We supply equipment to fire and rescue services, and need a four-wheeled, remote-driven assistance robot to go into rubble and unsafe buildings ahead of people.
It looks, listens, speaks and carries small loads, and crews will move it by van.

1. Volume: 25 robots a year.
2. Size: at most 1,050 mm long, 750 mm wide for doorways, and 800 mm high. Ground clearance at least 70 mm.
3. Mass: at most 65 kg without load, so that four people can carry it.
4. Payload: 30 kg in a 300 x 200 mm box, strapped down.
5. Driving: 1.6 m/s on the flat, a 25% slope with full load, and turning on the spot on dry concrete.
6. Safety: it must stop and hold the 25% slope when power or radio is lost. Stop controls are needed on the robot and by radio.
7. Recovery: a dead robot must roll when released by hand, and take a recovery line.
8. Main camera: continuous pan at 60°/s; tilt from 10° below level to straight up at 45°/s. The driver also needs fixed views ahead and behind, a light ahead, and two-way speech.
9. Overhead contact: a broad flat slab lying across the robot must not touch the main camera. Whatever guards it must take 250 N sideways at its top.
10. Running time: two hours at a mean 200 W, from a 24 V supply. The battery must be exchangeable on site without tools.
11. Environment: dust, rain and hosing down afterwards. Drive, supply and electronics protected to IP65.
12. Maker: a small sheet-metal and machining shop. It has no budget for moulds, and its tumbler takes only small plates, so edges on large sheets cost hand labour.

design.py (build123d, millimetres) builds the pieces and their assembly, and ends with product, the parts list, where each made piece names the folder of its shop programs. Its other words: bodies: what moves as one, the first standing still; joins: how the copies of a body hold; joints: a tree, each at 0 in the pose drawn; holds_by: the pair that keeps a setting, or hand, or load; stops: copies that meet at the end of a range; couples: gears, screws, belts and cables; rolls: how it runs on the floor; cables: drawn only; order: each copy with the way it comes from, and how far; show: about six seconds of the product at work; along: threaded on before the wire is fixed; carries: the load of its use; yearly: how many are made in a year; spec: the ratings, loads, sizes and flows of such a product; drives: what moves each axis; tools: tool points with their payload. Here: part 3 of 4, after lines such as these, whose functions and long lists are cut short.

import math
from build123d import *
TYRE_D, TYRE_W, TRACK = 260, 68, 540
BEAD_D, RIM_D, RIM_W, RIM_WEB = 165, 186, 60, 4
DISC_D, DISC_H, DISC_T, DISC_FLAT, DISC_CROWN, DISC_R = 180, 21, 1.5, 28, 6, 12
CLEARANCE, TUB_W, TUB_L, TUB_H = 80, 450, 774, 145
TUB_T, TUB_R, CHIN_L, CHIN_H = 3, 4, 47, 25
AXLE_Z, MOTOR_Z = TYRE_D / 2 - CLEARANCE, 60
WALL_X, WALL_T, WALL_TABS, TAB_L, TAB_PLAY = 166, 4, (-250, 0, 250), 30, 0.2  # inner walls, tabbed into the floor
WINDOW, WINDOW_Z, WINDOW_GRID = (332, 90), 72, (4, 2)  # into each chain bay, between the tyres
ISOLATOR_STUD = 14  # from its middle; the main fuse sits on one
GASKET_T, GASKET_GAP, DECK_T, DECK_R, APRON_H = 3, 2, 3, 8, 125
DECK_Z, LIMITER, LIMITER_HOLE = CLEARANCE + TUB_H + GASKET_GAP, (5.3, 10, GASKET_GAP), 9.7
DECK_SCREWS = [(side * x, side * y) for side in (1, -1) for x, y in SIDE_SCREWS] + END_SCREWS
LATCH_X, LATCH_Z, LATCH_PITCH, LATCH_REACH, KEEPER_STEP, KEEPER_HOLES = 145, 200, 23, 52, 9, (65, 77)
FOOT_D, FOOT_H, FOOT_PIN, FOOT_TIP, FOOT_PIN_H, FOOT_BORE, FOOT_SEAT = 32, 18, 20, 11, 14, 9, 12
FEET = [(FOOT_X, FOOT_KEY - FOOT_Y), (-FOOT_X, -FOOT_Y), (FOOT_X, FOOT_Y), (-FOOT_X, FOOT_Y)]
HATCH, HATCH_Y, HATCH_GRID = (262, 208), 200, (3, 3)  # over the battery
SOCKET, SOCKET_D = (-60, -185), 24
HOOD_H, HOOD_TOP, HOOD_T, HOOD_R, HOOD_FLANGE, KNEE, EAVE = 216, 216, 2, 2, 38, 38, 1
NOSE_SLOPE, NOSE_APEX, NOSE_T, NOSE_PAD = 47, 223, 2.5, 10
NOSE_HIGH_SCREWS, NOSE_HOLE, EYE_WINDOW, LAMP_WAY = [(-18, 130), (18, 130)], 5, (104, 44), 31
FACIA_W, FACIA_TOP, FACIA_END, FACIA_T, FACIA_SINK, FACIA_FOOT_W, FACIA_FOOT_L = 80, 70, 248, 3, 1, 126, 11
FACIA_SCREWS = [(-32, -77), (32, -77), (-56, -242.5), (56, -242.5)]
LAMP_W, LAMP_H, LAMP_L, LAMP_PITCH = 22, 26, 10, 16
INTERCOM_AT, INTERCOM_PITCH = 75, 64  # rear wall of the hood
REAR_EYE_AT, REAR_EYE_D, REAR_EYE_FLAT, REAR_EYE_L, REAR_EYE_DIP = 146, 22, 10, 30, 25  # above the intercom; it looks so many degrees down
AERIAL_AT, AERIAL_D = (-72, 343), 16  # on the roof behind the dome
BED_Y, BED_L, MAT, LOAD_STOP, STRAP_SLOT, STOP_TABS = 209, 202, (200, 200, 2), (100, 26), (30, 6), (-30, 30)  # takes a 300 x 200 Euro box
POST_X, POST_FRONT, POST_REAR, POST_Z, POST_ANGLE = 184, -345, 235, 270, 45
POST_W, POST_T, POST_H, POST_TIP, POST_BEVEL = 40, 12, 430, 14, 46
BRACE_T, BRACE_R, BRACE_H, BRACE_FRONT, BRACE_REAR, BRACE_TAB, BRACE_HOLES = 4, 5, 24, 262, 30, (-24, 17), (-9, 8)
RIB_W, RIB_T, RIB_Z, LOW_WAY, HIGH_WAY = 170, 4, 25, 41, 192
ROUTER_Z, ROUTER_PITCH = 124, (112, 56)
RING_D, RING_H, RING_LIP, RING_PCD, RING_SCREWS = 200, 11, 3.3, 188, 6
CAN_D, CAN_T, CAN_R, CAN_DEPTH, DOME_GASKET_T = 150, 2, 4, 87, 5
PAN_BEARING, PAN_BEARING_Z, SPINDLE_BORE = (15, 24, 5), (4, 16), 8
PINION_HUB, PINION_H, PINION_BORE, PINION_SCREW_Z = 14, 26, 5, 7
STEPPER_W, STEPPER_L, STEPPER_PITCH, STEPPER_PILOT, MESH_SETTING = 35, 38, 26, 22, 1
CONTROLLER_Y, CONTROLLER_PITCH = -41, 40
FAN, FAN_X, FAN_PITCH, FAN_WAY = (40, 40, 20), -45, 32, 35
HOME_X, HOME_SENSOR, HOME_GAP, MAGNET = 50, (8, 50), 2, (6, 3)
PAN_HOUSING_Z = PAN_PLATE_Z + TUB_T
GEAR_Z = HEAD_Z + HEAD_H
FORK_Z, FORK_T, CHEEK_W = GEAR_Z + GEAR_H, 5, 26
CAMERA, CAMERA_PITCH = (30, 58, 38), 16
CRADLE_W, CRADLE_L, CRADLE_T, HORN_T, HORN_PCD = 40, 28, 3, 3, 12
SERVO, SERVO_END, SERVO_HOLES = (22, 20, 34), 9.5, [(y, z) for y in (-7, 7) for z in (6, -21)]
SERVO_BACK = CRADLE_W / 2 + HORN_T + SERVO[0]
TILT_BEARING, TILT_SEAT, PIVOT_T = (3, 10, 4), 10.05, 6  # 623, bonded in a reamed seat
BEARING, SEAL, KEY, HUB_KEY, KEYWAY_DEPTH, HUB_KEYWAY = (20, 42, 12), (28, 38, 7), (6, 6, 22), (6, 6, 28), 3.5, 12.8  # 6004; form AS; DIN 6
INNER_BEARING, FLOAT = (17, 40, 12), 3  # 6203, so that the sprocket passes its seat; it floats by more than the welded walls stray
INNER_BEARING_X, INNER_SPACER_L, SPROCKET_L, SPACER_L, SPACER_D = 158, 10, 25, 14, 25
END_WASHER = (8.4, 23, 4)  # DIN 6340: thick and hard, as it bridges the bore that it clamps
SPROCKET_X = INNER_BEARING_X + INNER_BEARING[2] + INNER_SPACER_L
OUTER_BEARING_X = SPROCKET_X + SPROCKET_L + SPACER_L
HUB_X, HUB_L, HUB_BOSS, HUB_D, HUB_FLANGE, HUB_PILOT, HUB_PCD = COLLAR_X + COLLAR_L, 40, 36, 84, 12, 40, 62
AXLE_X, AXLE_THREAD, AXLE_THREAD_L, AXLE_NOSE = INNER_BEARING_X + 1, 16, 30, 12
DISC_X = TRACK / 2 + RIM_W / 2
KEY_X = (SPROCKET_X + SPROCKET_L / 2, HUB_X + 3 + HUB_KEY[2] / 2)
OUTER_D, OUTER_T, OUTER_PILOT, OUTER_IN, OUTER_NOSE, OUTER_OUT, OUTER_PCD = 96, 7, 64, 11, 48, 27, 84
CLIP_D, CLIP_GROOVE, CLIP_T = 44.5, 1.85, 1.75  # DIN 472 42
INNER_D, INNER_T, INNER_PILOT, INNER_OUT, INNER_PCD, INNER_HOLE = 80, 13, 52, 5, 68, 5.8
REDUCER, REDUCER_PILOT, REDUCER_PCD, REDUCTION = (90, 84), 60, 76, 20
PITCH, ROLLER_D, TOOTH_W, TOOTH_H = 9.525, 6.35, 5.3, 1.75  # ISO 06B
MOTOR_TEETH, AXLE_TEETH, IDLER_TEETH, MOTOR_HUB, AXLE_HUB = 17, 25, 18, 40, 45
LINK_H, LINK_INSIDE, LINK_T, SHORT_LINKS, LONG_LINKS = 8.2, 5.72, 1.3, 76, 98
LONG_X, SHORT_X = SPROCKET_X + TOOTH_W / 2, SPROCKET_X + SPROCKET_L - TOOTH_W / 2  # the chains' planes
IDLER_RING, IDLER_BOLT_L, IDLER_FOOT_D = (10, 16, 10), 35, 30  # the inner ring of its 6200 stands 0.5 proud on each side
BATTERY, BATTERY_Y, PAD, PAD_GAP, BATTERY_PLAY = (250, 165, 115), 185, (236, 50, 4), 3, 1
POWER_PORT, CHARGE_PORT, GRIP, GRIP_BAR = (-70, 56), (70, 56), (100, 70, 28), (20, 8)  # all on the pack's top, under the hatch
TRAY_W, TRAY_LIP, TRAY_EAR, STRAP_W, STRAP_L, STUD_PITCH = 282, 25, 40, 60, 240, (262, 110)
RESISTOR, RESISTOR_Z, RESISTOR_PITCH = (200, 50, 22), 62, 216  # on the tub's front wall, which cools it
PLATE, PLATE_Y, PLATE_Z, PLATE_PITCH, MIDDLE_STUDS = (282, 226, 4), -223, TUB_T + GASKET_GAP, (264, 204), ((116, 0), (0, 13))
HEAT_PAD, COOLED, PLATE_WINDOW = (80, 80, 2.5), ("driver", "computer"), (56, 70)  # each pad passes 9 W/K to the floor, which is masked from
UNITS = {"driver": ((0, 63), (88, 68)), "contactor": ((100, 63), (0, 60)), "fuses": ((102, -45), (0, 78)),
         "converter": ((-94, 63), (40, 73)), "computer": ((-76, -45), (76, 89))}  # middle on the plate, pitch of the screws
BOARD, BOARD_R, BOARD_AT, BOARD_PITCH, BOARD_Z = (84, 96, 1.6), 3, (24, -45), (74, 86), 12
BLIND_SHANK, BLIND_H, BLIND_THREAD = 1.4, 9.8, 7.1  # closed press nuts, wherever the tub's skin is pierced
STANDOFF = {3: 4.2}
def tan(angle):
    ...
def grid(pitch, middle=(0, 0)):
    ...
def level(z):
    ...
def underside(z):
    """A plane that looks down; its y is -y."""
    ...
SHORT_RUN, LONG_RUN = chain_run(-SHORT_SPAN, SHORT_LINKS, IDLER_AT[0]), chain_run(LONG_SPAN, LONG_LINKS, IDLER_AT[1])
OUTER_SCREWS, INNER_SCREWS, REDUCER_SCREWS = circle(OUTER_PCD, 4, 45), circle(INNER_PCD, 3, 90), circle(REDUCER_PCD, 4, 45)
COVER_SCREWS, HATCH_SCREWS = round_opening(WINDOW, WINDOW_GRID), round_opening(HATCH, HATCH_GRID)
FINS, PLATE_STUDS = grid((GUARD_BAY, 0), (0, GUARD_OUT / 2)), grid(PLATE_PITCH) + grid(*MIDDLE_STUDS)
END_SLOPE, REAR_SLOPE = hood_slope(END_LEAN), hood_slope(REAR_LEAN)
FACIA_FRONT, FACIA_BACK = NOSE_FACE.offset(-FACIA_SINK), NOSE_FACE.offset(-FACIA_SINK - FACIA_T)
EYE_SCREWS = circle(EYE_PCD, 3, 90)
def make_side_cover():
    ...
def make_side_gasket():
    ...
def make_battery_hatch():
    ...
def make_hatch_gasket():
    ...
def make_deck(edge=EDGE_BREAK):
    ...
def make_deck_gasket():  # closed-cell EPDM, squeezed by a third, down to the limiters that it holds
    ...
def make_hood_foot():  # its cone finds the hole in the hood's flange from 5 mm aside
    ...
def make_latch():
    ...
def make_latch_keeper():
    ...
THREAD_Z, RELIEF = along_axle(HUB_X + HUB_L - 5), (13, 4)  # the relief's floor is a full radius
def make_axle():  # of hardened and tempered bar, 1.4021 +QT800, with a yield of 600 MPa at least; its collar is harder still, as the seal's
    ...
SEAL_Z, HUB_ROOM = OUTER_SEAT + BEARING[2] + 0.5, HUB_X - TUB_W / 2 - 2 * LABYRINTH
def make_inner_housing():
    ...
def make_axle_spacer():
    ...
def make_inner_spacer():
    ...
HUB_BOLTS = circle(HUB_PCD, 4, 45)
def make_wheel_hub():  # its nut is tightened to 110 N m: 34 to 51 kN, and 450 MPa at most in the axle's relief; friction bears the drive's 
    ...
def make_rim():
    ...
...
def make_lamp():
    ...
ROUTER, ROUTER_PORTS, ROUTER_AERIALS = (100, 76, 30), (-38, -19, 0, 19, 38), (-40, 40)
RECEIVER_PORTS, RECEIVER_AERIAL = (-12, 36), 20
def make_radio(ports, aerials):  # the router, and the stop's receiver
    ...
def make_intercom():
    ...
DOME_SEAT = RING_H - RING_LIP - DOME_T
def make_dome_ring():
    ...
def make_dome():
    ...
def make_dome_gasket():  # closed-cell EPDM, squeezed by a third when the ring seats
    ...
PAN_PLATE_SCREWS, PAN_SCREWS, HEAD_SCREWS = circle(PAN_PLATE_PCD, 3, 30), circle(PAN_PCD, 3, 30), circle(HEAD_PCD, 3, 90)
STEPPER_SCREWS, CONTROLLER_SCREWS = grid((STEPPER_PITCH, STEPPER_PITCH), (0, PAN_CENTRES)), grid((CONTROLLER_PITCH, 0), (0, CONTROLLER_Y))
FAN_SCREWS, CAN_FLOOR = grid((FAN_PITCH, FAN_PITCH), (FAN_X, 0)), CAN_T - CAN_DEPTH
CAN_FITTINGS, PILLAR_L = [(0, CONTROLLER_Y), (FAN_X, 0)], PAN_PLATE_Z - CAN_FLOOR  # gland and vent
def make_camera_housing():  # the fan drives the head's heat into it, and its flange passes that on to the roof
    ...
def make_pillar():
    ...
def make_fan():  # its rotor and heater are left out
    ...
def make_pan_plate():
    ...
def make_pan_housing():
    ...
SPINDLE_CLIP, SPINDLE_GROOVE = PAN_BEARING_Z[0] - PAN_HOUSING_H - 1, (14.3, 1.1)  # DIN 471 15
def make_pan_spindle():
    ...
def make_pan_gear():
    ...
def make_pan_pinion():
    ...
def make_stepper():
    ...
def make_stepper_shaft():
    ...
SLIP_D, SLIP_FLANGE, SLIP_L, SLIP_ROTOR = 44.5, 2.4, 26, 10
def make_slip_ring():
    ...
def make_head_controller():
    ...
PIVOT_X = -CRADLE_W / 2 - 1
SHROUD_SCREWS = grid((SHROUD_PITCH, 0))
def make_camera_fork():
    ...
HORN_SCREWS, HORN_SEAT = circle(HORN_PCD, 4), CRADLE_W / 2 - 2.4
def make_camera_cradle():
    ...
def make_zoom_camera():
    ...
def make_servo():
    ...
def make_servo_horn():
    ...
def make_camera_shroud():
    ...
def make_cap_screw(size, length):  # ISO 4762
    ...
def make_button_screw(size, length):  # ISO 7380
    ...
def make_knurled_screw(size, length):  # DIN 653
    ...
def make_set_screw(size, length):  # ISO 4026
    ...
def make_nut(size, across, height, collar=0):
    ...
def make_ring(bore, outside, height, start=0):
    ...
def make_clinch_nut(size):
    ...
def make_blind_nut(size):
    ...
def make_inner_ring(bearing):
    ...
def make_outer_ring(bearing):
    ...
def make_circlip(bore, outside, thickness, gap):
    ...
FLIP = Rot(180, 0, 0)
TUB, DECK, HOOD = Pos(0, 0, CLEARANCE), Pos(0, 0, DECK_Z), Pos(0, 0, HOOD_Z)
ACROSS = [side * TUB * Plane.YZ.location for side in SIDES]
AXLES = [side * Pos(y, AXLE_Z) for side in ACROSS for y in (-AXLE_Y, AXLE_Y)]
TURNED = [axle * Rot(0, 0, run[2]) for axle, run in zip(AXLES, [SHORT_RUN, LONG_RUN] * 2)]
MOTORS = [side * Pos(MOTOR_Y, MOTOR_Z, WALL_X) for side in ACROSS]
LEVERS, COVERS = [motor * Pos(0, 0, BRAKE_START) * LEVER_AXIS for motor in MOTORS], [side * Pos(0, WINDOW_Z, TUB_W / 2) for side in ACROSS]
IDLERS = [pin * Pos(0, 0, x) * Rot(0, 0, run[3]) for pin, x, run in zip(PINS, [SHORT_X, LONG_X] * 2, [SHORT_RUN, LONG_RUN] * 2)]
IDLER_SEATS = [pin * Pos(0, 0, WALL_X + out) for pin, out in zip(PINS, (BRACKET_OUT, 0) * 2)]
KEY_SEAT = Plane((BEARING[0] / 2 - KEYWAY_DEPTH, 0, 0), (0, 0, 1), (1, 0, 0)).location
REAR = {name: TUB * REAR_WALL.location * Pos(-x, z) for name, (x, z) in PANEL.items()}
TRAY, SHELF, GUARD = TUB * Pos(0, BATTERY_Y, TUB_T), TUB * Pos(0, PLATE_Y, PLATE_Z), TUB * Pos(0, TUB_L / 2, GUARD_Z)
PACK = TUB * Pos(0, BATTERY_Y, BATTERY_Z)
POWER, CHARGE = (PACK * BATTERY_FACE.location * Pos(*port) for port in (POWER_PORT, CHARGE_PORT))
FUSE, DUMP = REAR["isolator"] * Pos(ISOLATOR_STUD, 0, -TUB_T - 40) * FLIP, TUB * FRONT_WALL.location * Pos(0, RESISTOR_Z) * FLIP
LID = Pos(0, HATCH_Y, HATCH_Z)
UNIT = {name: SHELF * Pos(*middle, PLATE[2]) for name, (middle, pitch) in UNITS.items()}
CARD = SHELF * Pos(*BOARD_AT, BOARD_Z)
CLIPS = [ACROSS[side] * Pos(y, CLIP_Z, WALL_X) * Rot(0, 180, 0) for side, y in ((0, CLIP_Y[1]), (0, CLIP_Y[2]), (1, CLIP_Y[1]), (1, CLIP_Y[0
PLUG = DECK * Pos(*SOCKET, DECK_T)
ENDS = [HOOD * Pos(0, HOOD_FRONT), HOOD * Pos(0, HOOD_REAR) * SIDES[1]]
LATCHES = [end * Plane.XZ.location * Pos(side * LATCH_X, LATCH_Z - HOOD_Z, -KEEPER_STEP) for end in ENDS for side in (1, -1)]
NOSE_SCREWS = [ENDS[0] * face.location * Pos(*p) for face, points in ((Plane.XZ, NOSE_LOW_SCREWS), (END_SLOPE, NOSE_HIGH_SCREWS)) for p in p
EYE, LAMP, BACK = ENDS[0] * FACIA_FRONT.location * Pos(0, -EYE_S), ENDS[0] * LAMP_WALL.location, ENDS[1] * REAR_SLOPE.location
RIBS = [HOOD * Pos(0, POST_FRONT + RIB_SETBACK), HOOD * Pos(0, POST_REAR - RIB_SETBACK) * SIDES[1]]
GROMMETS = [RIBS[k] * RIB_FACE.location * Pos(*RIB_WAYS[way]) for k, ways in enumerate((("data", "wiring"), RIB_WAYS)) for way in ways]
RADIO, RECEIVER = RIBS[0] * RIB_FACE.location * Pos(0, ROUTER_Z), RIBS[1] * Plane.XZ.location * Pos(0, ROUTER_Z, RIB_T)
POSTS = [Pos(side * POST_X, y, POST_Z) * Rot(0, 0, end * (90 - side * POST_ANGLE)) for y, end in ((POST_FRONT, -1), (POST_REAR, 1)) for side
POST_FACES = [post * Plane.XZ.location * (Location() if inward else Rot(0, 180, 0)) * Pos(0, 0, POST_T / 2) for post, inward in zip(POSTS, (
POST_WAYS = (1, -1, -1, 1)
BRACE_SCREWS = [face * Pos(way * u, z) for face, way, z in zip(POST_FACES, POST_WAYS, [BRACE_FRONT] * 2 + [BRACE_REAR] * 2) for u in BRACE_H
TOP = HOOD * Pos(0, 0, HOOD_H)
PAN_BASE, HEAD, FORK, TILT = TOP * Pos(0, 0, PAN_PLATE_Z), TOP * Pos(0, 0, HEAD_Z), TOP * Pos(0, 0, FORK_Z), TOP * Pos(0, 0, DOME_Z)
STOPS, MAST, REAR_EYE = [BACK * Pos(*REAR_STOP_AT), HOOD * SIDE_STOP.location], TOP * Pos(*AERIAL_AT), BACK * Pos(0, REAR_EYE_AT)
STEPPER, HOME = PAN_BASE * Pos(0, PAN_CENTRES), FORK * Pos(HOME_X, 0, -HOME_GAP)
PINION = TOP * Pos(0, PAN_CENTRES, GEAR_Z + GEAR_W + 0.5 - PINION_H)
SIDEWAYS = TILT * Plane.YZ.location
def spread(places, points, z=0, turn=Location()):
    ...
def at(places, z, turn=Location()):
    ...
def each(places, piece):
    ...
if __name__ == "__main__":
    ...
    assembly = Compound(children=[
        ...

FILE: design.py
        *each(at(AXLES, TUB_W / 2 + SEAL_Z), make_lip_seal()),  # Lip seal
        *each(at(AXLES, OUTER_BEARING_X - CLIP_T), make_circlip(36.3, CLIP_D, CLIP_T, 8)),  # Bearing circlip
        *each(spread(AXLES, OUTER_SCREWS, TUB_W / 2 + OUTER_T), make_button_screw(5, 14)),  # Outer housing screw
        *each(at(AXLES, WALL_X), make_inner_housing()),  # Inner housing
        *each(spread(AXLES, INNER_SCREWS, WALL_X - INNER_T, FLIP), make_cap_screw(5, 20)),  # Inner housing screw
        *each(at(AXLES, OUTER_BEARING_X), make_outer_ring(BEARING)),  # Axle bearing outer ring
        *each(at(AXLES, OUTER_BEARING_X), make_inner_ring(BEARING)),  # Axle bearing inner ring
        *each(at(AXLES, INNER_BEARING_X), make_outer_ring(INNER_BEARING)),  # Floating bearing outer ring
        *each(at(AXLES, INNER_BEARING_X), make_inner_ring(INNER_BEARING)),  # Floating bearing inner ring
        *each(at(TURNED, AXLE_X), make_axle()),  # Axle
        *each(at(AXLES, SPROCKET_X + SPROCKET_L), make_axle_spacer()),  # Axle spacer
        *each(at(AXLES, SPROCKET_X - INNER_SPACER_L), make_inner_spacer()),  # Inner spacer
        *each([axle * seat for axle, seat in zip(TURNED, [Pos(0, 0, SPROCKET_X + SPROCKET_L) * FLIP, Pos(0, 0, SPROCKET_X)] * 2)], make_sprocket(AXLE_TEETH, AXLE_HUB)),  # Axle sprocket
        *each(at(TURNED, KEY_X[0], KEY_SEAT) + at(MOTORS, KEY_X[0] - WALL_X, KEY_SEAT), make_key(KEY)),  # Key
        *each(at(TURNED, KEY_X[1], KEY_SEAT), make_key(HUB_KEY)),  # Hub key
        *each(at(AXLES, INNER_BEARING_X, FLIP) + at(MOTORS, SPROCKET_X + SPROCKET_L - WALL_X), make_ring(*END_WASHER)),  # End washer
        *each(at(AXLES, INNER_BEARING_X - END_WASHER[2], FLIP) + at(MOTORS, SPROCKET_X + SPROCKET_L + END_WASHER[2] - WALL_X), make_button_screw(8, 16)),  # End screw
        *each(at(TURNED, HUB_X), make_wheel_hub()),  # Wheel hub
        *each(at(AXLES, HUB_X + HUB_L), make_ring(17, 30, 3)),  # Hub washer
        *each(at(TURNED, HUB_X + HUB_L + 3), make_nut(AXLE_THREAD, 24, 14.8, 4.8)),  # Hub nut
        *each(at(TURNED, TRACK / 2), make_rim()),  # Rim
        *each(at(TURNED, TRACK / 2), make_tyre()),  # Tyre
        *each(spread(TURNED, HUB_BOLTS, TRACK / 2 + RIM_WEB / 2), make_cap_screw(8, 16)),  # Wheel bolt
        *each(at(AXLES, DISC_X), make_wheel_disc()),  # Wheel disc
        *each(at(AXLES, DISC_X + DISC_H + DISC_T), make_button_screw(6, 12)),  # Disc screw

        *each(MOTORS, make_reducer()),  # Reducer
        *each(MOTORS, make_reducer_shaft()),  # Reducer shaft
        *each(at(MOTORS, MOTOR_START), make_motor()),  # Drive motor
        *each(at(MOTORS, BRAKE_START), make_brake()),  # Motor brake
        *each(LEVERS, make_brake_lever()),  # Brake lever
        *each(at(MOTORS, ENCODER_START), make_encoder()),  # Motor encoder
        *each(spread(MOTORS, REDUCER_SCREWS, WALL_T), make_button_screw(6, 16)),  # Reducer screw
        *each(at(MOTORS, SPROCKET_X - WALL_X), make_sprocket(MOTOR_TEETH, MOTOR_HUB, (0, SPROCKET_L - TOOTH_W))),  # Motor sprocket
        *each(at(MOTORS, SHORT_X - WALL_X), make_chain(SHORT_RUN)),  # Short chain
        *each(at(MOTORS, LONG_X - WALL_X), make_chain(LONG_RUN)),  # Long chain
        *each(IDLER_SEATS, make_idler_bolt()),  # Idler bolt
        *each(at(IDLER_SEATS, WALL_T), make_idler_foot()),  # Idler foot
        *each(IDLERS, make_idler()),  # Idler
        *each(IDLERS, make_ring(*IDLER_RING, -IDLER_RING[2] / 2)),  # Idler inner ring
        *each(at(IDLERS, IDLER_RING[2] / 2), make_nut(IDLER_RING[0], 16, 8.4, 3)),  # Idler nut
        *each(at(COVERS, GASKET_GAP - GASKET_T), make_side_gasket()),  # Side gasket
        *each(at(COVERS, GASKET_GAP), make_side_cover()),  # Side cover
        *each(spread(COVERS, COVER_SCREWS, GASKET_GAP + TUB_T), make_button_screw(5, 12)),  # Cover screw

        TRAY * make_battery_tray(),  # Battery tray-1
        *each(spread([TRAY], grid(STUD_PITCH), HOOD_T), make_nut(5, 8, 4.7, 1.5)),  # Tray nut
        *each(spread([TRAY], grid((0, 2 * PAD[1])), HOOD_T) + at([PACK], BATTERY[2] + PAD_GAP - PAD[2]), make_battery_pad()),  # Battery pad
        PACK * make_battery(),  # Battery-1
        POWER * make_round(BATTERY_PLUG),  # Battery plug-1
        FUSE * make_main_fuse(),  # Main fuse-1
        CHARGE * make_round(CHARGE_PLUG),  # Charge fuse-1
        DUMP * Pos(0, 0, TUB_T) * make_brake_resistor(),  # Brake resistor-1
        *each(spread([DUMP], grid((RESISTOR_PITCH, 0)), 2 * TUB_T), make_nut(5, 8, 4.7, 1.5)),  # Resistor nut
        SHELF * make_electronics_plate(),  # Electronics plate-1

        *each(spread([SHELF], [UNITS[name][0] for name in COOLED]), make_heat_pad()),  # Heat pad
        *each(spread([SHELF], PLATE_STUDS, -GASKET_GAP), make_ring(*LIMITER)),  # Plate spacer
        *each(spread([SHELF], PLATE_STUDS, PLATE[2]), make_nut(5, 8, 4.7, 1.5)),  # Plate nut
        UNIT["driver"] * make_motor_driver(),  # Motor driver-1
        UNIT["contactor"] * make_contactor(),  # Contactor-1
        UNIT["fuses"] * make_fuse_block(),  # Fuse block-1
        UNIT["converter"] * make_converter(),  # Converter-1
        UNIT["computer"] * make_computer(),  # Computer-1
        *each(spread([SHELF], UNIT_SCREWS, PLATE[2] + UNIT_FOOT), make_cap_screw(4, 8)),  # Unit screw
        *each(spread([SHELF], grid(BOARD_PITCH, BOARD_AT)), make_ring(3, STANDOFF[3], BOARD_Z)),  # Board standoff
        CARD * make_safety_board(),  # Safety board-1
        *each(spread([CARD], grid(BOARD_PITCH), BOARD[2]), make_button_screw(3, 8)),  # Board screw
        *each(CLIPS, make_cable_clip()),  # Cable clip
        *each(at(CLIPS, 3), make_button_screw(4, 8)),  # Clip screw
        REAR["release"] * make_round(RELEASE_BODY),  # Release body-1
        REAR["release"] * make_round(RELEASE_KNOB),  # Release knob-1
        REAR["release"] * Pos(0, 0, -TUB_T) * FLIP * make_nut(22, 28, 5),  # Release nut-1
        REAR["isolator"] * Pos(0, 0, -TUB_T) * make_isolator(),  # Isolator-1
        REAR["isolator"] * make_nut(22, 28, 5),  # Isolator nut-1
        REAR["isolator"] * Pos(0, 0, 18 - TUB_T) * make_isolator_knob(),  # Isolator knob-1
        REAR["charge"] * make_round(CHARGE_SOCKET),  # Charge socket-1
        REAR["charge"] * Pos(0, 0, -TUB_T) * FLIP * make_nut(20, 26, 5),  # Charge socket nut-1
        *each([REAR["vent"], TOP * Pos(FAN_X, 0, -CAN_DEPTH) * FLIP], make_round(VENT)),  # Vent
        *each(at([REAR["vent"]], -TUB_T, FLIP) + spread([TOP], CAN_FITTINGS, CAN_FLOOR), make_nut(12, 17, 4)),  # Gland nut

        TUB * Pos(0, 0, TUB_H) * make_deck_gasket(),  # Deck gasket-1
        *each(spread([TUB], DECK_SCREWS, TUB_H) + spread([LID], HATCH_SCREWS, -GASKET_GAP) + spread(COVERS, COVER_SCREWS), make_ring(*LIMITER)),  # Gasket limiter
        DECK * make_deck(),  # Deck-1
        *each(spread([DECK], DECK_SCREWS, DECK_T), make_button_screw(5, 12)),  # Deck screw
        *each(spread([DECK * Pos(0, HATCH_Y)], HATCH_SCREWS, 0, FLIP), make_blind_nut(5)),  # Hatch nut
        LID * make_battery_hatch(),  # Battery hatch-1
        LID * Pos(0, 0, -GASKET_T) * make_hatch_gasket(),  # Hatch gasket-1
        PACK * Pos(0, 0, BATTERY[2] + PAD_GAP) * make_battery_strap(),  # Battery strap-1
        *each(spread([LID], HATCH_SCREWS, TUB_T), make_knurled_screw(5, 12)),  # Hatch screw
        *each(spread([DECK], FEET, 0, FLIP), make_blind_nut(5)),  # Foot nut
        *each(spread([DECK], FEET, DECK_T), make_hood_foot()),  # Hood foot
        *each(spread([DECK], FEET, DECK_T + FOOT_SEAT), make_cap_screw(5, 20)),  # Foot screw
        PLUG * make_round(DECK_SOCKET),  # Deck socket-1
        PLUG * Pos(0, 0, -DECK_T) * FLIP * make_nut(SOCKET_D, 30, 5),  # Deck socket nut-1
        PLUG * make_round(HOOD_PLUG),  # Hood plug-1
        *each(LATCHES, make_latch()),  # Latch
        *each(spread(LATCHES, grid((LATCH_PITCH, 0)), 1.5), make_button_screw(4, 10)),  # Latch screw
        *each(at(LATCHES, KEEPER_STEP), make_latch_keeper()),  # Latch keeper
        *each(spread(LATCHES, [(0, y) for y in KEEPER_HOLES], KEEPER_STEP + 1.5), make_button_screw(4, 8)),  # Keeper screw

        HOOD * make_hood_shell(),  # Hood shell-1
        ENDS[0] * make_hood_front(),  # Hood front-1
        ENDS[1] * make_hood_rear(),  # Hood rear-1
        *each(RIBS, make_hood_rib()),  # Hood rib
        *each(spread([TOP], [(0, y) for y in BED_ENDS]), make_load_stop()),  # Load stop
        TOP * Pos(0, BED_Y) * make_load_mat(),  # Load mat-1
        *each(spread(LATCHES, [(0, y) for y in KEEPER_HOLES], KEEPER_STEP - HOOD_T, FLIP), make_clinch_nut(4)),  # Keeper nut
        *each(at(NOSE_SCREWS, -HOOD_T, FLIP), make_clinch_nut(4)),  # Nose nut
        *each(spread([RADIO, RECEIVER], grid(ROUTER_PITCH), -RIB_T, FLIP), make_clinch_nut(4)),  # Router nut
        *each(spread([TOP], RING_HOLES, -HOOD_T, FLIP), make_clinch_nut(4)),  # Ring nut
        *each(GROMMETS, make_grommet(RIB_T)),  # Rib grommet
        ENDS[0] * END_SLOPE.location * Pos(0, LAMP_WAY) * make_grommet(HOOD_T),  # Front grommet-1
        ENDS[0] * make_nose(),  # Nose-1
        *each(at(NOSE_SCREWS, NOSE_T), make_button_screw(4, 8)),  # Nose screw
        *each(spread([ENDS[0] * FACIA_BACK.location], FACIA_SCREWS), make_ring(3, 4, 4, -4)),  # Panel insert
        ENDS[0] * make_sensor_panel(),  # Sensor panel-1
        *each(spread([ENDS[0] * FACIA_FRONT.location], FACIA_SCREWS), make_button_screw(3, 8)),  # Panel screw
        EYE * make_drive_camera(),  # Drive camera-1
        *each(spread([EYE], EYE_SCREWS, -FACIA_T, FLIP), make_button_screw(3, 6)),  # Drive camera screw
        LAMP * make_lamp(),  # Lamp-1
        *each(spread([LAMP], grid((0, LAMP_PITCH)), -NOSE_T, FLIP), make_button_screw(3, 8)),  # Lamp screw
        RADIO * make_radio(ROUTER_PORTS, ROUTER_AERIALS),  # Router-1
        RECEIVER * make_radio(RECEIVER_PORTS, [RECEIVER_AERIAL]),  # Stop receiver-1
        *each(spread([RADIO, RECEIVER], grid(ROUTER_PITCH), 3), make_cap_screw(4, 10)),  # Router screw
        BACK * Pos(0, INTERCOM_AT, -HOOD_T) * make_intercom(),  # Intercom-1
        *each(spread([BACK], INTERCOM_SCREWS), make_button_screw(4, 10)),  # Intercom screw
        REAR_EYE * make_rear_camera(),  # Rear camera-1
        REAR_EYE * Pos(0, 0, -HOOD_T) * FLIP * make_nut(REAR_EYE_D, 28, 5),  # Rear camera nut-1
        *each(STOPS, make_round(STOP_BUTTON)),  # Stop button
        *each(at(STOPS, -HOOD_T), make_stop_contacts()),  # Stop contacts
        MAST * make_round(AERIAL),  # Aerial-1
        MAST * Pos(0, 0, -HOOD_T) * FLIP * make_nut(AERIAL_D, 20, 5),  # Aerial nut-1
        *each(POSTS[:2], make_front_post()),  # Front post
        *each(POSTS[2:], make_rear_post()),  # Rear post
        *each([face * Pos(way * u, z, RIB_T) for face, way in zip(POST_FACES, POST_WAYS) for u, z in ARM_SCREWS], make_cap_screw(5, 14)),  # Post screw
        Pos(POST_X, 0, POST_Z) * make_right_brace(),  # Right brace-1
        Pos(-POST_X, 0, POST_Z) * make_left_brace(),  # Left brace-1
        *each(at(BRACE_SCREWS, BRACE_T), make_clinch_nut(5)),  # Brace nut
        *each(at(BRACE_SCREWS, -POST_T, FLIP), make_button_screw(5, 20)),  # Brace screw

        TOP * make_camera_housing(),  # Camera housing-1
        TOP * Pos(0, CONTROLLER_Y, -CAN_DEPTH) * FLIP * make_round(GLAND),  # Gland-1
        *each(spread([TOP], PAN_PLATE_SCREWS, CAN_FLOOR), make_pillar()),  # Pillar
        *each(spread([TOP], PAN_PLATE_SCREWS, -CAN_DEPTH, FLIP), make_button_screw(4, 10)),  # Pillar screw
        PAN_BASE * make_pan_plate(),  # Pan plate-1
        *each(spread([PAN_BASE], PAN_PLATE_SCREWS, TUB_T), make_cap_screw(4, 10)),  # Pan plate screw
        TOP * Pos(0, 0, PAN_HOUSING_Z) * make_pan_housing(),  # Pan housing-1
        *each([TOP * Pos(0, 0, PAN_HOUSING_Z + z) for z in PAN_BEARING_Z], make_outer_ring(PAN_BEARING)),  # Pan bearing outer ring
        *each([TOP * Pos(0, 0, PAN_HOUSING_Z + z) for z in PAN_BEARING_Z], make_inner_ring(PAN_BEARING)),  # Pan bearing inner ring
        HEAD * make_pan_spindle(),  # Pan spindle-1
        HEAD * Pos(0, 0, SPINDLE_CLIP - 1) * make_circlip(SPINDLE_GROOVE[0], 17.9, 1, 2),  # Spindle circlip-1
        PAN_BASE * make_slip_ring(),  # Slip ring-1
        PAN_BASE * make_round([(0, -19.9), (7.8, -19.9), (7.8, SLIP_ROTOR, 0.3), (0, SLIP_ROTOR)]),  # Slip ring rotor-1
        *each(spread([PAN_BASE], PAN_SCREWS, -SLIP_FLANGE, FLIP), make_ring(3.2, 9, 1)),  # Slip ring washer
        *each(spread([PAN_BASE], PAN_SCREWS, -SLIP_FLANGE - 1, FLIP), make_cap_screw(3, 12)),  # Pan housing screw
        STEPPER * make_stepper(),  # Pan motor-1
        STEPPER * make_stepper_shaft(),  # Pan motor shaft-1
        PAN_BASE * Pos(0, CONTROLLER_Y) * make_head_controller(),  # Head controller-1
        *each(spread([PAN_BASE], STEPPER_SCREWS + CONTROLLER_SCREWS, TUB_T), make_cap_screw(3, 8)),  # Pan motor screw
        PAN_BASE * Pos(FAN_X, 0) * make_fan(),  # Head fan-1
        *each(spread([PAN_BASE], FAN_SCREWS, TUB_T), make_cap_screw(3, 8)),  # Fan screw
        HOME * make_round([(0, 0), (HOME_SENSOR[0], 0, 0.5), (HOME_SENSOR[0], -HOME_SENSOR[1], 0.5), (0, -HOME_SENSOR[1])]),  # Home sensor-1
        *each([PAN_BASE * Pos(HOME_X, 0) * FLIP, PAN_BASE * Pos(HOME_X, 0, TUB_T)], make_nut(HOME_SENSOR[0], 13, 4)),  # Sensor nut
        FORK * Pos(HOME_X, 0) * make_round([(0, 0), (MAGNET[0], 0, 0.2), (*MAGNET, 0.2), (0, MAGNET[1])]),  # Home magnet-1
        PINION * make_pan_pinion(),  # Pan pinion-1
        PINION * Plane.YZ.location * Pos(0, PINION_SCREW_Z, PINION_HUB / 2) * make_set_screw(3, 5),  # Pinion screw-1
        TOP * Pos(0, 0, GEAR_Z) * make_pan_gear(),  # Pan gear-1
        FORK * make_camera_fork(),  # Camera fork-1
        *each(spread([FORK], HEAD_SCREWS, FORK_T), make_cap_screw(3, 18)),  # Fork screw
        *each(spread([FORK], SHROUD_SCREWS, FORK_T), make_ring(3, 4, 4, -4)),  # Fork insert
        TILT * make_servo(),  # Tilt servo-1
        TILT * make_servo_horn(),  # Tilt servo horn-1
        *each(spread([SIDEWAYS], SERVO_HOLES, SERVO_BACK + 3), make_cap_screw(2, 8)),  # Servo screw
        TILT * make_camera_cradle(),  # Camera cradle-1
        *each(spread([SIDEWAYS], HORN_SCREWS, HORN_SEAT, FLIP), make_cap_screw(2, 5)),  # Horn screw
        SIDEWAYS * Pos(0, 0, PIVOT_X) * FLIP * make_ring(3, 4, 5, -5),  # Pivot insert-1
        SIDEWAYS * Pos(0, 0, PIVOT_X) * FLIP * make_outer_ring(TILT_BEARING),  # Tilt bearing outer ring-1
        SIDEWAYS * Pos(0, 0, PIVOT_X) * FLIP * make_inner_ring(TILT_BEARING),  # Tilt bearing inner ring-1
        SIDEWAYS * Pos(0, 0, PIVOT_X - TILT_BEARING[2]) * FLIP * make_cap_screw(3, 8),  # Pivot screw-1
        TILT * make_zoom_camera(),  # Zoom camera-1
        *each(spread([TILT], grid((0, CAMERA_PITCH)), -CAMERA[2] / 2 - CRADLE_T, FLIP), make_button_screw(3, 8)),  # Zoom camera screw
        FORK * Pos(0, 0, FORK_T) * make_camera_shroud(),  # Camera shroud-1
        *each(spread([FORK], SHROUD_SCREWS, FORK_T + 3), make_button_screw(3, 6)),  # Shroud screw
        TOP * Pos(0, 0, CAN_T) * make_dome_gasket(),  # Dome gasket-1
        TOP * Pos(0, 0, DOME_SEAT) * make_dome(),  # Dome-1
        TOP * make_dome_ring(),  # Dome ring-1
        *each(spread([TOP], RING_HOLES, RING_H), make_button_screw(4, 16)),  # Ring screw
    ])


def copies(name, count, batch=0):
    """The names of one batch of a piece's copies."""
    return [f"{name}-{batch * count + k + 1}" for k in range(count)]


def number(k, *names):
    return [f"{name}-{k + 1}" for name in names]


def spot(place, *point):
    return tuple(round(v, 2) for v in (place * Pos(*point)).position)


def toward(place, way=1):
    return tuple(round(way * v, 4) for v in place.z_axis.direction)


def put(names, way=(0, 0, 1), travel=40):
    return {"put": names.split(", ") if isinstance(names, str) else names, "from": way, "travel": travel}


def reach_in(names, *moves):
    """Pieces that come down into the tub, and then by these moves, last first, to their places."""
    return {"put": names, "path": [*moves, (0, 0, TUB_H)]}


def reach_up(names, *moves):
    """The same from below, into the hood."""
    return {"put": names, "path": [*moves, (0, 0, -HOOD_H)]}


def group(name, steps, **way):
    return [{"group": name, "steps": steps}, {"put": ["@" + name], **way}]


def made(folder, material, finish, **more):
    return {"folder": folder, "material": material, "finish": finish, **more}


def unit(name, grams, finish, material="aluminium", threads=(), **more):
    return {"bought": name, "grams": grams, "finish": finish, "material": material, **({"threads": list(threads)} if threads else {}), **more}


def threads(plane, points, d, pitch, depth, male=False):
    return [{"male": male, "d": d, "pitch": pitch, "from": spot(plane.location, x, y, 0), "to": spot(plane.location, x, y, -depth)} for x, y in points]


def central(z0, z1, d, pitch, male=False):
    return [{"male": male, "d": d, "pitch": pitch, "from": (0, 0, z0), "to": (0, 0, z1)}]


def lead(d, colour, *corners, body="frame", first=None, last=None, bend=3.6):
    """A cable along straight runs, with bends of so many diameters' radius at the corners."""
    corners = [Vector(c) for c in corners]
    ways = [(b - a).normalized() for a, b in zip(corners, corners[1:])]
    marks = [(corners[0], ways[0])]
    for corner, a, b in zip(corners[1:], ways, ways[1:]):
        reach = bend * d * tan(a.get_angle(b) / 2)
        marks += [(corner - a * reach, a), (corner + b * reach, b)]
    through = [[body, spot(Location(), *p), spot(Location(), *w)] for p, w in marks + [(corners[-1], ways[-1])]]
    through[0][0], through[-1][0] = first or body, last or body
    return {"d": d, "finish": colour + " rubber", "through": through}


def over(start, z, *rest):
    """Straight up or down from a terminal to a height, across, and straight into the other terminal."""
    return start, *[(p[0], p[1], z) for p in (start, *rest)], rest[-1]


ALU, SOFT_ALU, BAR, STEEL = "aluminium 5052-H32", "aluminium 3003-H14", "aluminium 6061-T6", "stainless steel 304"
GREY, WHITE, BLACK, BRIGHT = "#33363a paint", "white paint", "#141517 paint", "polished aluminium"
GEARMOTOR = (f"planetary gearbox {REDUCTION}:1 for 2400 N radial at 36 mm, with brushless motor 24 V 500 W 3500 rpm, thermistor, "
             "spring brake 1 N m with hand release, and encoder 500 lines")
IDLER_NAME = f"idler sprocket ISO 06B-1, {IDLER_TEETH} hardened teeth, on a sealed ball bearing"
RELEASE_NAME = "pull knob for two Bowden cables, with twist lock and break contact 24 V 3 A, IP65"
WHEEL = "wheel 70/65-6.5, tubeless tyre on alloy rim"
STEPPER_NAME, SERVO_NAME = "stepper motor NEMA 14 12 V 0.8 A 0.12 N m with encoder", "servo 12 V 0.9 N m with absolute encoder"
SLIP_NAME, STOP_NAME, ISOLATOR_NAME = "capsule slip ring 12 ways 2 A", "emergency stop button 22 mm, latching, two break contacts 24 V 3 A, IP65", "battery isolator switch 48 V 100 A, IP67"
# Screws without a locknut carry a nylon locking patch
STANDARD = {
    "CLINCH M4": "Keeper nut, Nose nut, Router nut, Ring nut",
    "CLINCH M5": "Inner housing nut, Brace nut",
    "STANDOFF M3x12": "Board standoff", "STUD M5x16": "Battery stud, Resistor stud, Plate stud", "ORING 68x2": "Housing O-ring",
    "BEARING 6004": "Axle bearing outer ring, Axle bearing inner ring", "BEARING 6802": "Pan bearing outer ring, Pan bearing inner ring",
    "BEARING 6203": "Floating bearing outer ring, Floating bearing inner ring", "BEARING 623": "Tilt bearing outer ring, Tilt bearing inner ring",
    "ISO7380 M3x6": "Drive camera screw, Shroud screw", "ISO7380 M3x8": "Board screw, Panel screw, Lamp screw, Zoom camera screw", "ISO7380 M4x8": "Clip screw, Keeper screw, Nose screw",
    "ISO7380 M4x10": "Latch screw, Intercom screw", "ISO7380 M4x16": "Ring screw", "ISO7380 M5x12": "Deck screw, Cover screw",
    "ISO7380 M5x14": "Outer housing screw", "ISO7380 M5x20": "Brace screw", "ISO7380 M6x16": "Reducer screw",
    "ISO7380 M6x12": "Disc screw", "ISO7380 M8x16": "End screw", "ISO4762 M2x5": "Horn screw", "ISO4762 M2x8": "Servo screw", "ISO4762 M3x8": "Pan motor screw, Fan screw, Pivot screw",
    "ISO4762 M3x12": "Pan housing screw", "ISO4762 M3x18": "Fork screw",
    "ISO4762 M4x8": "Unit screw", "ISO4762 M4x10": "Router screw, Pan plate screw", "ISO4762 M5x14": "Post screw",
    "ISO4762 M5x20": "Inner housing screw, Foot screw", "ISO4762 M8x16": "Wheel bolt",
    "ISO4026 M3x5": "Pinion screw", "ISO7089 M16": "Hub washer", "ISO4035 M8x1": "Sensor nut",
    "ISO7040 M5": "Tray nut, Resistor nut, Plate nut", "ISO7040 M10": "Idler nut", "ISO7040 M16": "Hub nut",
    "INSERT M3x4": "Panel insert, Fork insert", "INSERT M3x5": "Pivot insert", "GLAND M12": "Gland", "MAGNET 6x3": "Home magnet"}

PIECES = {
    "Tub floor": made("tub_floor", ALU, GREY), "Side wall": made("side_wall", ALU, GREY), "Inner wall": made("inner_wall", ALU, GREY),
    "Rear guard": made("rear_guard", ALU, GREY), "Guard fin": made("guard_fin", ALU, GREY), "Guard roof": made("guard_roof", ALU, GREY),
    "Side cover": made("side_cover", ALU, GREY), "Side gasket": made("side_gasket", "foam", "black foam"),
    "Battery hatch": made("battery_hatch", ALU, "aluminium"), "Hatch gasket": made("hatch_gasket", "foam", "black foam"),
    "Deck": made("deck", ALU, BRIGHT), "Deck gasket": made("deck_gasket", "foam", "black foam"), "Hood foot": made("hood_foot", "acetal (POM)", "black plastic"),
    "Axle": made("axle", "stainless steel 420", "stainless steel", threads=central(THREAD_Z + RELIEF[1], THREAD_Z + AXLE_THREAD_L, AXLE_THREAD, 2, True)),
    "Outer housing": made("outer_housing", BAR, "black anodised aluminium"), "Inner housing": made("inner_housing", BAR, "black anodised aluminium"),
    "Axle spacer": made("axle_spacer", STEEL, "stainless steel"), "Inner spacer": made("inner_spacer", STEEL, "stainless steel"),
    "Wheel hub": made("wheel_hub", "aluminium 7075-T6", "aluminium"), "Wheel disc": made("wheel_disc", SOFT_ALU, BRIGHT),
    "Idler foot": made("idler_foot", STEEL, "stainless steel"), "Idler bracket": made("idler_bracket", ALU, GREY),
    "Battery tray": made("battery_tray", ALU, "aluminium"), "Battery strap": made("battery_strap", ALU, "aluminium"), "Battery pad": made("battery_pad", "foam", "black foam"),
    "Electronics plate": made("electronics_plate", ALU, "aluminium"), "Safety board": made("safety_board", "FR4", "green plastic"),
    "Hood shell": made("hood_shell", ALU, WHITE), "Hood front": made("hood_front", ALU, WHITE),
    "Hood rear": made("hood_rear", ALU, WHITE), "Hood rib": made("hood_rib", ALU, WHITE),
    "Load stop": made("load_stop", ALU, WHITE), "Load mat": made("load_mat", "rubber EPDM", "black rubber"),
    "Nose": made("nose", "PA12", WHITE), "Sensor panel": made("sensor_panel", "PA12", "#3c3d44 paint"),
    "Front post": made("front_post", BAR, BLACK), "Rear post": made("rear_post", BAR, BLACK),
    "Right brace": made("right_brace", ALU, BLACK), "Left brace": made("left_brace", ALU, BLACK),
    "Dome ring": made("dome_ring", BAR, "black anodised aluminium"), "Dome gasket": made("dome_gasket", "foam", "black foam"),
    "Camera housing": made("camera_housing", SOFT_ALU, "black anodised aluminium"), "Pan plate": made("pan_plate", ALU, "aluminium"), "Pan housing": made("pan_housing", BAR, "aluminium"),
    "Pan spindle": made("pan_spindle", BAR, "aluminium"), "Pan gear": made("pan_gear", "acetal (POM)", "white plastic"), "Pan pinion": made("pan_pinion", "brass C360", "brass"),
    "Camera fork": made("camera_fork", "PA12", "black plastic"), "Camera cradle": made("camera_cradle", "PA12", "black plastic"),
    "Camera shroud": made("camera_shroud", "PA12", "#2a3340 plastic"),

    "Tyre": unit(WHEEL, 900, "#4a4642 rubber", "rubber"), "Rim": unit(WHEEL, 540, "#55585c paint"),
    "Reducer": unit(GEARMOTOR, 2050, "steel", "steel", threads(Plane.XY, REDUCER_SCREWS, 6, 1, 14)),
    "Reducer shaft": unit(GEARMOTOR, 250, "steel", "steel", central(SHAFT_END, SHAFT_END - 18, 8, 1.25)),
    "Drive motor": unit(GEARMOTOR, 1900, BLACK, "steel"), "Motor brake": unit(GEARMOTOR, 450, "zinc steel", "steel"),
    "Brake lever": unit(GEARMOTOR, 12, "zinc steel", "steel"), "Motor encoder": unit(GEARMOTOR, 60, "black plastic", "ABS"),
    "Axle sprocket": unit(f"sprocket ISO 06B-1, {AXLE_TEETH} hardened teeth, bore 20 with keyway", 365, "blackened steel", "steel"),
    "Motor sprocket": unit(f"double sprocket for two ISO 06B-1 chains, {MOTOR_TEETH} hardened teeth, bore 20 with keyway", 235, "blackened steel", "steel"),
    "Idler": unit(IDLER_NAME, 92, "blackened steel", "steel"), "Idler inner ring": unit(IDLER_NAME, 10, "steel", "steel"),
    "Idler bolt": unit(f"cup head square neck bolt ISO 8678 M10x{IDLER_BOLT_L}", 33, "zinc steel", "steel", central(IDLER_BOLT_L - 26, IDLER_BOLT_L, IDLER_RING[0], 1.5, True)),
    "Short chain": unit(f"roller chain ISO 06B-1, {SHORT_LINKS} links", 298, "steel", "steel"),
    "Long chain": unit(f"roller chain ISO 06B-1, {LONG_LINKS} links", 383, "steel", "steel"),
    "Key": unit("parallel key DIN 6885 A 6x6x22", 6, "stainless steel", "stainless steel"),
    "Hub key": unit("parallel key DIN 6885 A 6x6x28", 8, "stainless steel", "stainless steel"),
    "End washer": unit("hardened washer DIN 6340 M8", 11, "blackened steel", "steel"),
    "Hatch screw": unit("knurled thumb screw DIN 653 M5x12", 11, "stainless steel", "stainless steel", central(0, -12, 5, 0.8, True)),
    "Pillar screw": unit("button head screw M4x10 with a sealing ring under its head", 1.3, "stainless steel", "stainless steel", central(0, -10, 4, 0.7, True)),
    "Pillar": unit(f"hexagon spacer M4 x {PILLAR_L}, 10 across flats", 12, "aluminium", threads=central(0, 10, 4, 0.7) + central(PILLAR_L, PILLAR_L - 10, 4, 0.7)),
    "Slip ring washer": unit("thick washer DIN 7349 M3", 0.5, "stainless steel", "stainless steel"),
    **{name: unit(f"closed-end self-clinching nut M{size}", 1.5, "stainless steel", "stainless steel", central(-BLIND_SHANK, BLIND_THREAD - BLIND_SHANK, size, pitch))
       for name, size, pitch in (("Deck nut", 5, 0.8), ("Outer housing nut", 5, 0.8), ("Cover nut", 5, 0.8), ("Hatch nut", 5, 0.8), ("Foot nut", 5, 0.8), ("Latch nut", 4, 0.7))},
    **{name: unit("spacer washer 5.3 x 10 x 2", 1, "stainless steel", "stainless steel") for name in ("Gasket limiter", "Plate spacer")},
    "Heat pad": unit("soft thermal gap pad 80 x 80 x 2.5, 3 W/mK, self-adhesive on one side", 46, "#7f93ad rubber", "silicone"),
    "Rib grommet": unit("split push-in grommet, hole 16, wall 4", 2, "black rubber", "rubber EPDM"),
    "Front grommet": unit("split push-in grommet, hole 16, wall 2", 1.5, "black rubber", "rubber EPDM"),
    "Lip seal": unit("shaft seal 28x38x7 NBR with dust lip, form AS", 6, "black rubber", "rubber NBR"),
    "Bearing circlip": unit("circlip DIN 472 42", 6, "blackened steel", "spring steel", flexible=True),
    "Spindle circlip": unit("circlip DIN 471 15", 1, "blackened steel", "spring steel", flexible=True),
    "Latch": unit("adjustable toggle latch 1000 N, over centre", 55, "stainless steel", "stainless steel"),
    "Latch keeper": unit("keeper hook for toggle latch", 6, "stainless steel", "stainless steel"),
    "Battery": unit("LiFePO4 battery 25.6 V 20 Ah 100 A with protection board and thermistor", 4900, "#22406e plastic", "ABS",
                    threads(BATTERY_FACE.offset(10), [POWER_PORT], 30, 1.5, 10, True) + threads(BATTERY_FACE.offset(8), [CHARGE_PORT], 16, 1, 8, True)),
    "Battery plug": unit("keyed angled plug 2 poles 100 A with coupling ring", 60, "#c0281e plastic", "PA6", central(0, 10, 30, 1.5)),
    "Charge fuse": unit("keyed angled plug with coupling ring and fuse 58 V 15 A", 20, "black plastic", "PA6", central(0, 8, 16, 1)),
    "Main fuse": unit("terminal fuse 58 V 80 A", 35, "#c0281e plastic", "PA6", central(0, 12, 8, 1.25)),
    "Motor driver": unit("two-channel brushless motor driver 24 V 2 x 42 A with ramps, a limit on the summed current, a short-circuit-proof brake chopper, "
                         "CAN, encoder and thermistor inputs", 340, "#c0281e paint"),
    "Brake resistor": unit("aluminium-housed brake resistor 1.2 ohm 300 W with thermal switch", 400, "aluminium"),
    "Contactor": unit("contactor 100 A, coil 24 V 4 W", 190, "black plastic", "PA6"),
    "Fuse block": unit("blade fuse block 32 V 100 A with self-resetting breakers 3 A and 5 A and a return bar", 80, "black plastic", "PA6"),
    "Converter": unit("DC converter 24 V to 12 V 6 A", 160, "aluminium"), "Computer": unit("fanless computer 12 V 15 W with CAN, Ethernet and IMU", 380, GREY),
    "Cable clip": unit("cable clip 20 mm", 3, "white plastic", "PA6"),
    "Stop button": unit(STOP_NAME, 30, "#c0281e plastic", "PA6", central(-2, -14, 22, 1, True)),
    "Stop contacts": unit(STOP_NAME + ", contact block", 30, "#e0b400 plastic", "PA6", central(0, -12, 22, 1)),
    "Stop receiver": unit("fail-safe radio stop receiver 12 V 2 W with two relay contacts 24 V 3 A, IP67", 220, "#e0b400 plastic", "PA6"),
    "Release body": unit(RELEASE_NAME, 35, "black plastic", "PA6", central(-2, -14, 22, 1.5, True)), "Release knob": unit(RELEASE_NAME, 25, "#e0b400 plastic", "PA6"),
    "Isolator": unit(ISOLATOR_NAME, 110, "black plastic", "PA6", central(2, 14, 22, 1.5, True) + central(16, 28, 8, 1.25, True)
                     + threads(level(-40), [(ISOLATOR_STUD, 0)], 8, 1.25, 10, True)),
    **{name: unit("panel nut M22x1.5", 4, "black plastic", "PA6", central(0, 5, 22, 1.5)) for name in ("Isolator nut", "Release nut", "Rear camera nut")},
    "Isolator knob": unit("handle of the isolator", 12, "#c0281e plastic", "PA6", central(0, 10, 8, 1.25)),
    "Charge socket": unit("keyed charge socket 29 V 10 A with cap, IP67", 20, "black plastic", "PA6", central(-2, -14, 20, 1.5, True)),
    "Charge socket nut": unit("panel nut M20x1.5", 3, "black plastic", "PA6", central(0, 5, 20, 1.5)),
    "Vent": unit("membrane vent M12, IP67", 3, "black plastic", "PA6", central(0, -10, 12, 1.5, True)),
    "Gland nut": unit("panel nut M12x1.5", 1, "black plastic", "PA6", central(0, 4, 12, 1.5)),
    "Deck socket": unit("keyed panel socket 12 poles 5 A, IP68", 25, "black plastic", "PA6", central(-2, -14, SOCKET_D, 1.5, True) + central(3, 13, 22, 1, True)),
    "Deck socket nut": unit("panel nut M24x1.5", 4, "black plastic", "PA6", central(0, 5, SOCKET_D, 1.5)),
    "Hood plug": unit("keyed cable plug 12 poles 5 A, IP68", 30, "#22406e plastic", "PA6", central(3, 13, 22, 1)),
    "Drive camera": unit("eyeball camera 1080p, 110 degree lens, PoE 3 W, IP67", 170, BLACK, threads=threads(underside(0), [(x, -y) for x, y in EYE_SCREWS], 3, 0.5, 5)),
    "Rear camera": unit("panel-mount reversing camera 1080p, 130 degree lens with infrared lamps, PoE 4 W, IP67", 70, BLACK, threads=central(-1, -20, REAR_EYE_D, 1.5, True)),
    "Lamp": unit("LED lamp 24 V 3 W, IP67", 15, "#e8eef5 plastic", threads=threads(underside(0), grid((0, LAMP_PITCH)), 3, 0.5, 7)),

    "Router": unit("radio router 12 V 10 W with 5-port PoE switch 40 W, IP67", 320, GREY),
    "Intercom": unit("loudspeaker and microphone unit, PoE 5 W, IP66", 160, "black plastic", threads=threads(Plane.XY, grid((INTERCOM_PITCH, INTERCOM_PITCH)), 4, 0.7, 10)),
    "Aerial": unit("upright roof aerial with three leads, two for 2.4 GHz and one for 869 MHz, IP67", 110, "black plastic", "ABS", central(-1, -12, AERIAL_D, 1, True)),
    "Aerial nut": unit("panel nut M16x1", 6, "stainless steel", "stainless steel", central(0, 5, AERIAL_D, 1)),
    "Dome": unit("clear camera dome 160 mm with flange and 61 mm straight skirt", 212, "clear", "PC"),
    "Pan motor": unit(STEPPER_NAME, 170, BLACK, "steel", threads(Plane.XY, grid((STEPPER_PITCH, STEPPER_PITCH)), 3, 0.5, 7)),
    "Pan motor shaft": unit(STEPPER_NAME, 7, "steel", "steel"),
    "Slip ring": unit(SLIP_NAME, 15, "black plastic", "PA6"), "Slip ring rotor": unit(SLIP_NAME, 4, "black plastic", "PA6"),
    "Head controller": unit("PoE splitter and pan-tilt driver module 12 V 2 A, with home input and reduced holding current", 25, "green plastic", threads=threads(Plane.XY, grid((CONTROLLER_PITCH, 0)), 3, 0.5, 7)),
    "Head fan": unit("fan 40 mm 12 V 1 W with demisting heater 5 W, thermostat and thermal fuse", 35, "black plastic", "PA6", threads(Plane.XY, grid((FAN_PITCH, FAN_PITCH)), 3, 0.5, 7)),
    "Home sensor": unit("Hall proximity sensor M8x1 12 V", 15, "stainless steel", "stainless steel", central(-1, -HOME_SENSOR[1], HOME_SENSOR[0], 1, True)),
    "Tilt servo": unit(SERVO_NAME, 21, "black plastic", "PA6", threads(Plane.YZ.offset(SERVO_BACK), SERVO_HOLES, 2, 0.4, 7)),
    "Tilt servo horn": unit(SERVO_NAME, 2, "aluminium", threads=threads(Plane.YZ.offset(CRADLE_W / 2 + HORN_T - 0.1), HORN_SCREWS, 2, 0.4, HORN_T - 0.1)),
    "Zoom camera": unit("zoom camera block 10x 1080p 12 V 3 W", 95, BLACK, threads=threads(underside(-CAMERA[2] / 2), grid((0, CAMERA_PITCH)), 3, 0.5, 7)),
    **{name: {"bought": size} if size.startswith(("ORING", "GLAND", "INSERT", "MAGNET")) else {"bought": size, "finish": "stainless steel"}
       for size, names in STANDARD.items() for name in names.split(", ")}}


def wheel_body(k):
    return [*number(k, "Axle", "Axle sprocket", "End washer", "End screw", "Wheel hub", "Hub washer", "Hub nut", "Rim", "Tyre", "Wheel disc", "Disc screw"),
            *copies("Wheel bolt", 4, k),
            *number(k, "Axle bearing inner ring", "Floating bearing inner ring", "Axle spacer", "Inner spacer", "Key", "Hub key")]


def pressed(name, count, into, batch=0):
    return [[copy, into, "press"] for copy in copies(name, count, batch)]


def wall_steps(k):
    """The two walls of one side take their press nuts as single sheets, before they are welded in."""
    out, back = toward(ACROSS[k]), toward(ACROSS[k], -1)
    inner = [put(number(k, "Inner wall")), put(number(k, "Idler bracket"), out), put(copies("Inner housing nut", 6, k), out)]
    outer = [put(number(k, "Side wall")), put(copies("Outer housing nut", 8, k) + copies("Cover nut", len(COVER_SCREWS), k), back), put(copies("Deck nut", 7, k), BELOW, 12)]
    return [*group(f"inner wall {k + 1}", inner, path=[(0, 0, TUB_T + 0.5), (80 * out[0], 0, 0)]), *group(f"side wall {k + 1}", outer, **{"from": out, "travel": 40})]


def axle_steps(k):
    """The sprocket comes through the side's window and past the idler's bracket; the axle goes through it from outside as a cartridge, and the inner bearing closes it."""
    out, back, across = toward(AXLES[k]), toward(AXLES[k], -1), toward(TURNED[k] * KEY_SEAT)
    rings = lambda name: number(k, name + " bearing outer ring", name + " bearing inner ring")
    steps = [put(number(k, "Outer housing")), put(number(k, "Lip seal"), back), put(rings("Axle"), back),
             put(number(k, "Bearing circlip"), back), put(number(k, "Housing O-ring"), back),
             put(number(k, "Axle"), out, 100), put(number(k, "Axle spacer"), back, 70), put(number(k, "Key"), across, 10)]
    inward = (0, -spot(AXLES[k], 0, 0, 0)[1] / 3, 0)
    return [{"put": number(k, "Axle sprocket"), "path": [inward, (11 * out[0], 0, WINDOW_Z - AXLE_Z), inward, (60 * out[0], 0, 0)]},
            *group(f"axle {k + 1}", steps, **{"from": out, "travel": 80}), put(copies("Outer housing screw", 4, k), out), put(number(k, "Inner spacer"), back),
            *group(f"inner bearing {k + 1}", [put(number(k, "Inner housing")), put(rings("Floating"), out)], path=[(16 * back[0], 0, 0), (0, 0, TUB_H)]),
            put(copies("Inner housing screw", 3, k), back), put(number(k, "End washer"), back), put(number(k, "End screw"), back)]


def side_steps(k):
    """Gearmotor and idlers of one side; their screws and nuts are worked through its window."""
    out, back = toward(ACROSS[k]), toward(ACROSS[k], -1)
    steps = [put(number(k, "Reducer", "Reducer shaft", "Drive motor", "Motor brake", "Brake lever", "Motor encoder")),
             put(number(4 + k, "Key"), (0, out[0], 0), 10), put(number(k, "Motor sprocket"), out), put(number(4 + k, "End washer"), out), put(number(4 + k, "End screw"), out)]
    drive = [*group(f"gearmotor {k + 1}", steps, path=[(50 * back[0], 0, 0), (0, 0, TUB_H)]), put(copies("Reducer screw", 4, k), out, 60)]
    for n in (2 * k, 2 * k + 1):
        stack = [number(n, "Idler foot"), number(n, "Idler", "Idler inner ring"), number(n, "Idler nut")]
        drive += [put(number(n, "Idler bolt"), back, 60), *[put(names, out, 60) for names in stack]]
    return drive


def cover_steps(name, steps, gasket, limiters, out):
    """A cover goes on with its gasket and the limiters in it."""
    inside = tuple(-v for v in out)
    return group(name, [*steps, put(gasket, inside), put(limiters, inside)], **{"from": out, "travel": 40})


def wheel_steps(k):
    out, lift = toward(AXLES[k]), toward(TURNED[k] * KEY_SEAT, KEYWAY_DEPTH + 1)
    return [{"put": number(k, "Hub key"), "path": [lift, toward(AXLES[k], 100)]}, *[put(number(k, name), out, 100) for name in ("Wheel hub", "Hub washer", "Hub nut")],
            put(number(k, "Rim", "Tyre"), out, 100), put(copies("Wheel bolt", 4, k), out), put(number(k, "Wheel disc"), out), put(number(k, "Disc screw"), out)]


def post_steps(k):
    return [put(number(k % 2, ("Front post", "Rear post")[k // 2]), toward(POSTS[k] * Rot(0, 90, 0)), 90), put(copies("Post screw", 4, k), toward(POST_FACES[k]), 20)]


def brace_steps(k):
    nuts = [put(copies("Brace nut", 2, n), toward(POST_FACES[n]), 10) for n in (k, k + 2)]
    return group(f"brace {k + 1}", [put(BRACES[k]), *nuts], path=[(6 * k - 3, 0, 0), (0, 0, POST_H)])


BRACES = ["Right brace-1", "Left brace-1"]
BELOW, AHEAD, BEHIND, RIGHT, LEFT = (0, 0, -1), (0, -1, 0), (0, 1, 0), (1, 0, 0), (-1, 0, 0)
FACIA_OUT, FACIA_IN, SLOPE_OUT, SLOPE_IN = toward(EYE), toward(EYE, -1), toward(NOSE_SCREWS[2]), toward(NOSE_SCREWS[2], -1)
LIMITERS = iter(copies("Gasket limiter", len(DECK_SCREWS + HATCH_SCREWS + 2 * COVER_SCREWS)))
DECK_LIMITERS, HATCH_LIMITERS, *COVER_LIMITERS = ([next(LIMITERS) for _ in screws] for screws in (DECK_SCREWS, HATCH_SCREWS, COVER_SCREWS, COVER_SCREWS))
FLOOR_STEPS = [put("Tub floor-1"), put(copies("Deck nut", 20)[14:], BELOW, 12), put(copies("Latch nut", 4), BEHIND), put(copies("Latch nut", 4, 1), AHEAD)]
GUARD_STEPS = group("guard", [put("Rear guard-1"), put(copies("Guard fin", 2)), put("Guard roof-1")], **{"from": BEHIND, "travel": 40})
STUD_STEPS = [put(copies("Plate stud", len(PLATE_STUDS)) + copies("Battery stud", 4), BELOW), put(copies("Resistor stud", 2), AHEAD)]
TUB_STEPS = [
    *group("welded tub", [*FLOOR_STEPS, *wall_steps(0), *wall_steps(1), *GUARD_STEPS], **{"from": (0, 0, 1), "travel": 40}), *STUD_STEPS,
    *[step for k in range(4) for step in axle_steps(k)], *side_steps(0), *side_steps(1),
    # Each chain is led round its sprockets through the window, and its joining link is closed there, with the idler up
    {"put": copies("Short chain", 2) + copies("Long chain", 2), "in_place": "threaded"},
    *[step for k in (0, 1) for step in cover_steps(f"side cover {k + 1}", [put(number(k, "Side cover"))], number(k, "Side gasket"), COVER_LIMITERS[k], toward(ACROSS[k]))],
    put(copies("Cover screw", len(COVER_SCREWS)), RIGHT), put(copies("Cover screw", len(COVER_SCREWS), 1), LEFT),
    put("Battery tray-1", travel=TUB_H), put(copies("Tray nut", 4)), reach_in(["Brake resistor-1"], (0, 40, 0)), put(copies("Resistor nut", 2), BEHIND),
    put(copies("Cable clip", 2), LEFT), put(copies("Clip screw", 2), LEFT), put(copies("Cable clip", 2, 1), RIGHT), put(copies("Clip screw", 2, 1), RIGHT),
    put("Release body-1, Release knob-1", BEHIND, 60), put("Charge socket-1, Vent-1", BEHIND),
    reach_in(number(0, "Release nut", "Charge socket nut", "Gland nut", "Isolator"), (0, -60, 0)),
    put("Isolator nut-1", BEHIND), put("Isolator knob-1", BEHIND),
    put(copies("Plate spacer", len(PLATE_STUDS))),
    *group("electronics", [put("Electronics plate-1"), put(copies("Board standoff", 4), BELOW), put(copies("Heat pad", len(COOLED)), BELOW),
                           put("Motor driver-1, Contactor-1, Fuse block-1, Converter-1, Computer-1, Safety board-1"),
                           put(copies("Unit screw", len(UNIT_SCREWS)) + copies("Board screw", 4))], **{"from": (0, 0, 1), "travel": TUB_H}),
    put(copies("Plate nut", len(PLATE_STUDS))), put(copies("Battery pad", 2)), *[step for k in range(4) for step in wheel_steps(k)], put("Deck gasket-1"),
    put(DECK_LIMITERS),
    *group("deck", [put("Deck-1"), put(copies("Foot nut", 4) + copies("Hatch nut", len(HATCH_SCREWS)), BELOW), put(copies("Hood foot", 4) + ["Deck socket-1"]),
                    put(copies("Foot screw", 4)), put("Deck socket nut-1", BELOW)], **{"from": (0, 0, 1), "travel": TUB_H}),
    put(copies("Deck screw", len(DECK_SCREWS))),
    # Fuse, pack and plugs go in through the hatch, as they do in service
    reach_in(["Main fuse-1"], (0, -60, 0)), put("Battery-1", travel=TUB_H), put("Battery plug-1, Charge fuse-1"),
    *cover_steps("hatch", [put("Battery hatch-1"), put("Battery strap-1", BELOW), put("Battery pad-3", BELOW)], ["Hatch gasket-1"], HATCH_LIMITERS, (0, 0, 1)),
    put(copies("Hatch screw", len(HATCH_SCREWS))), put("Hood plug-1")]
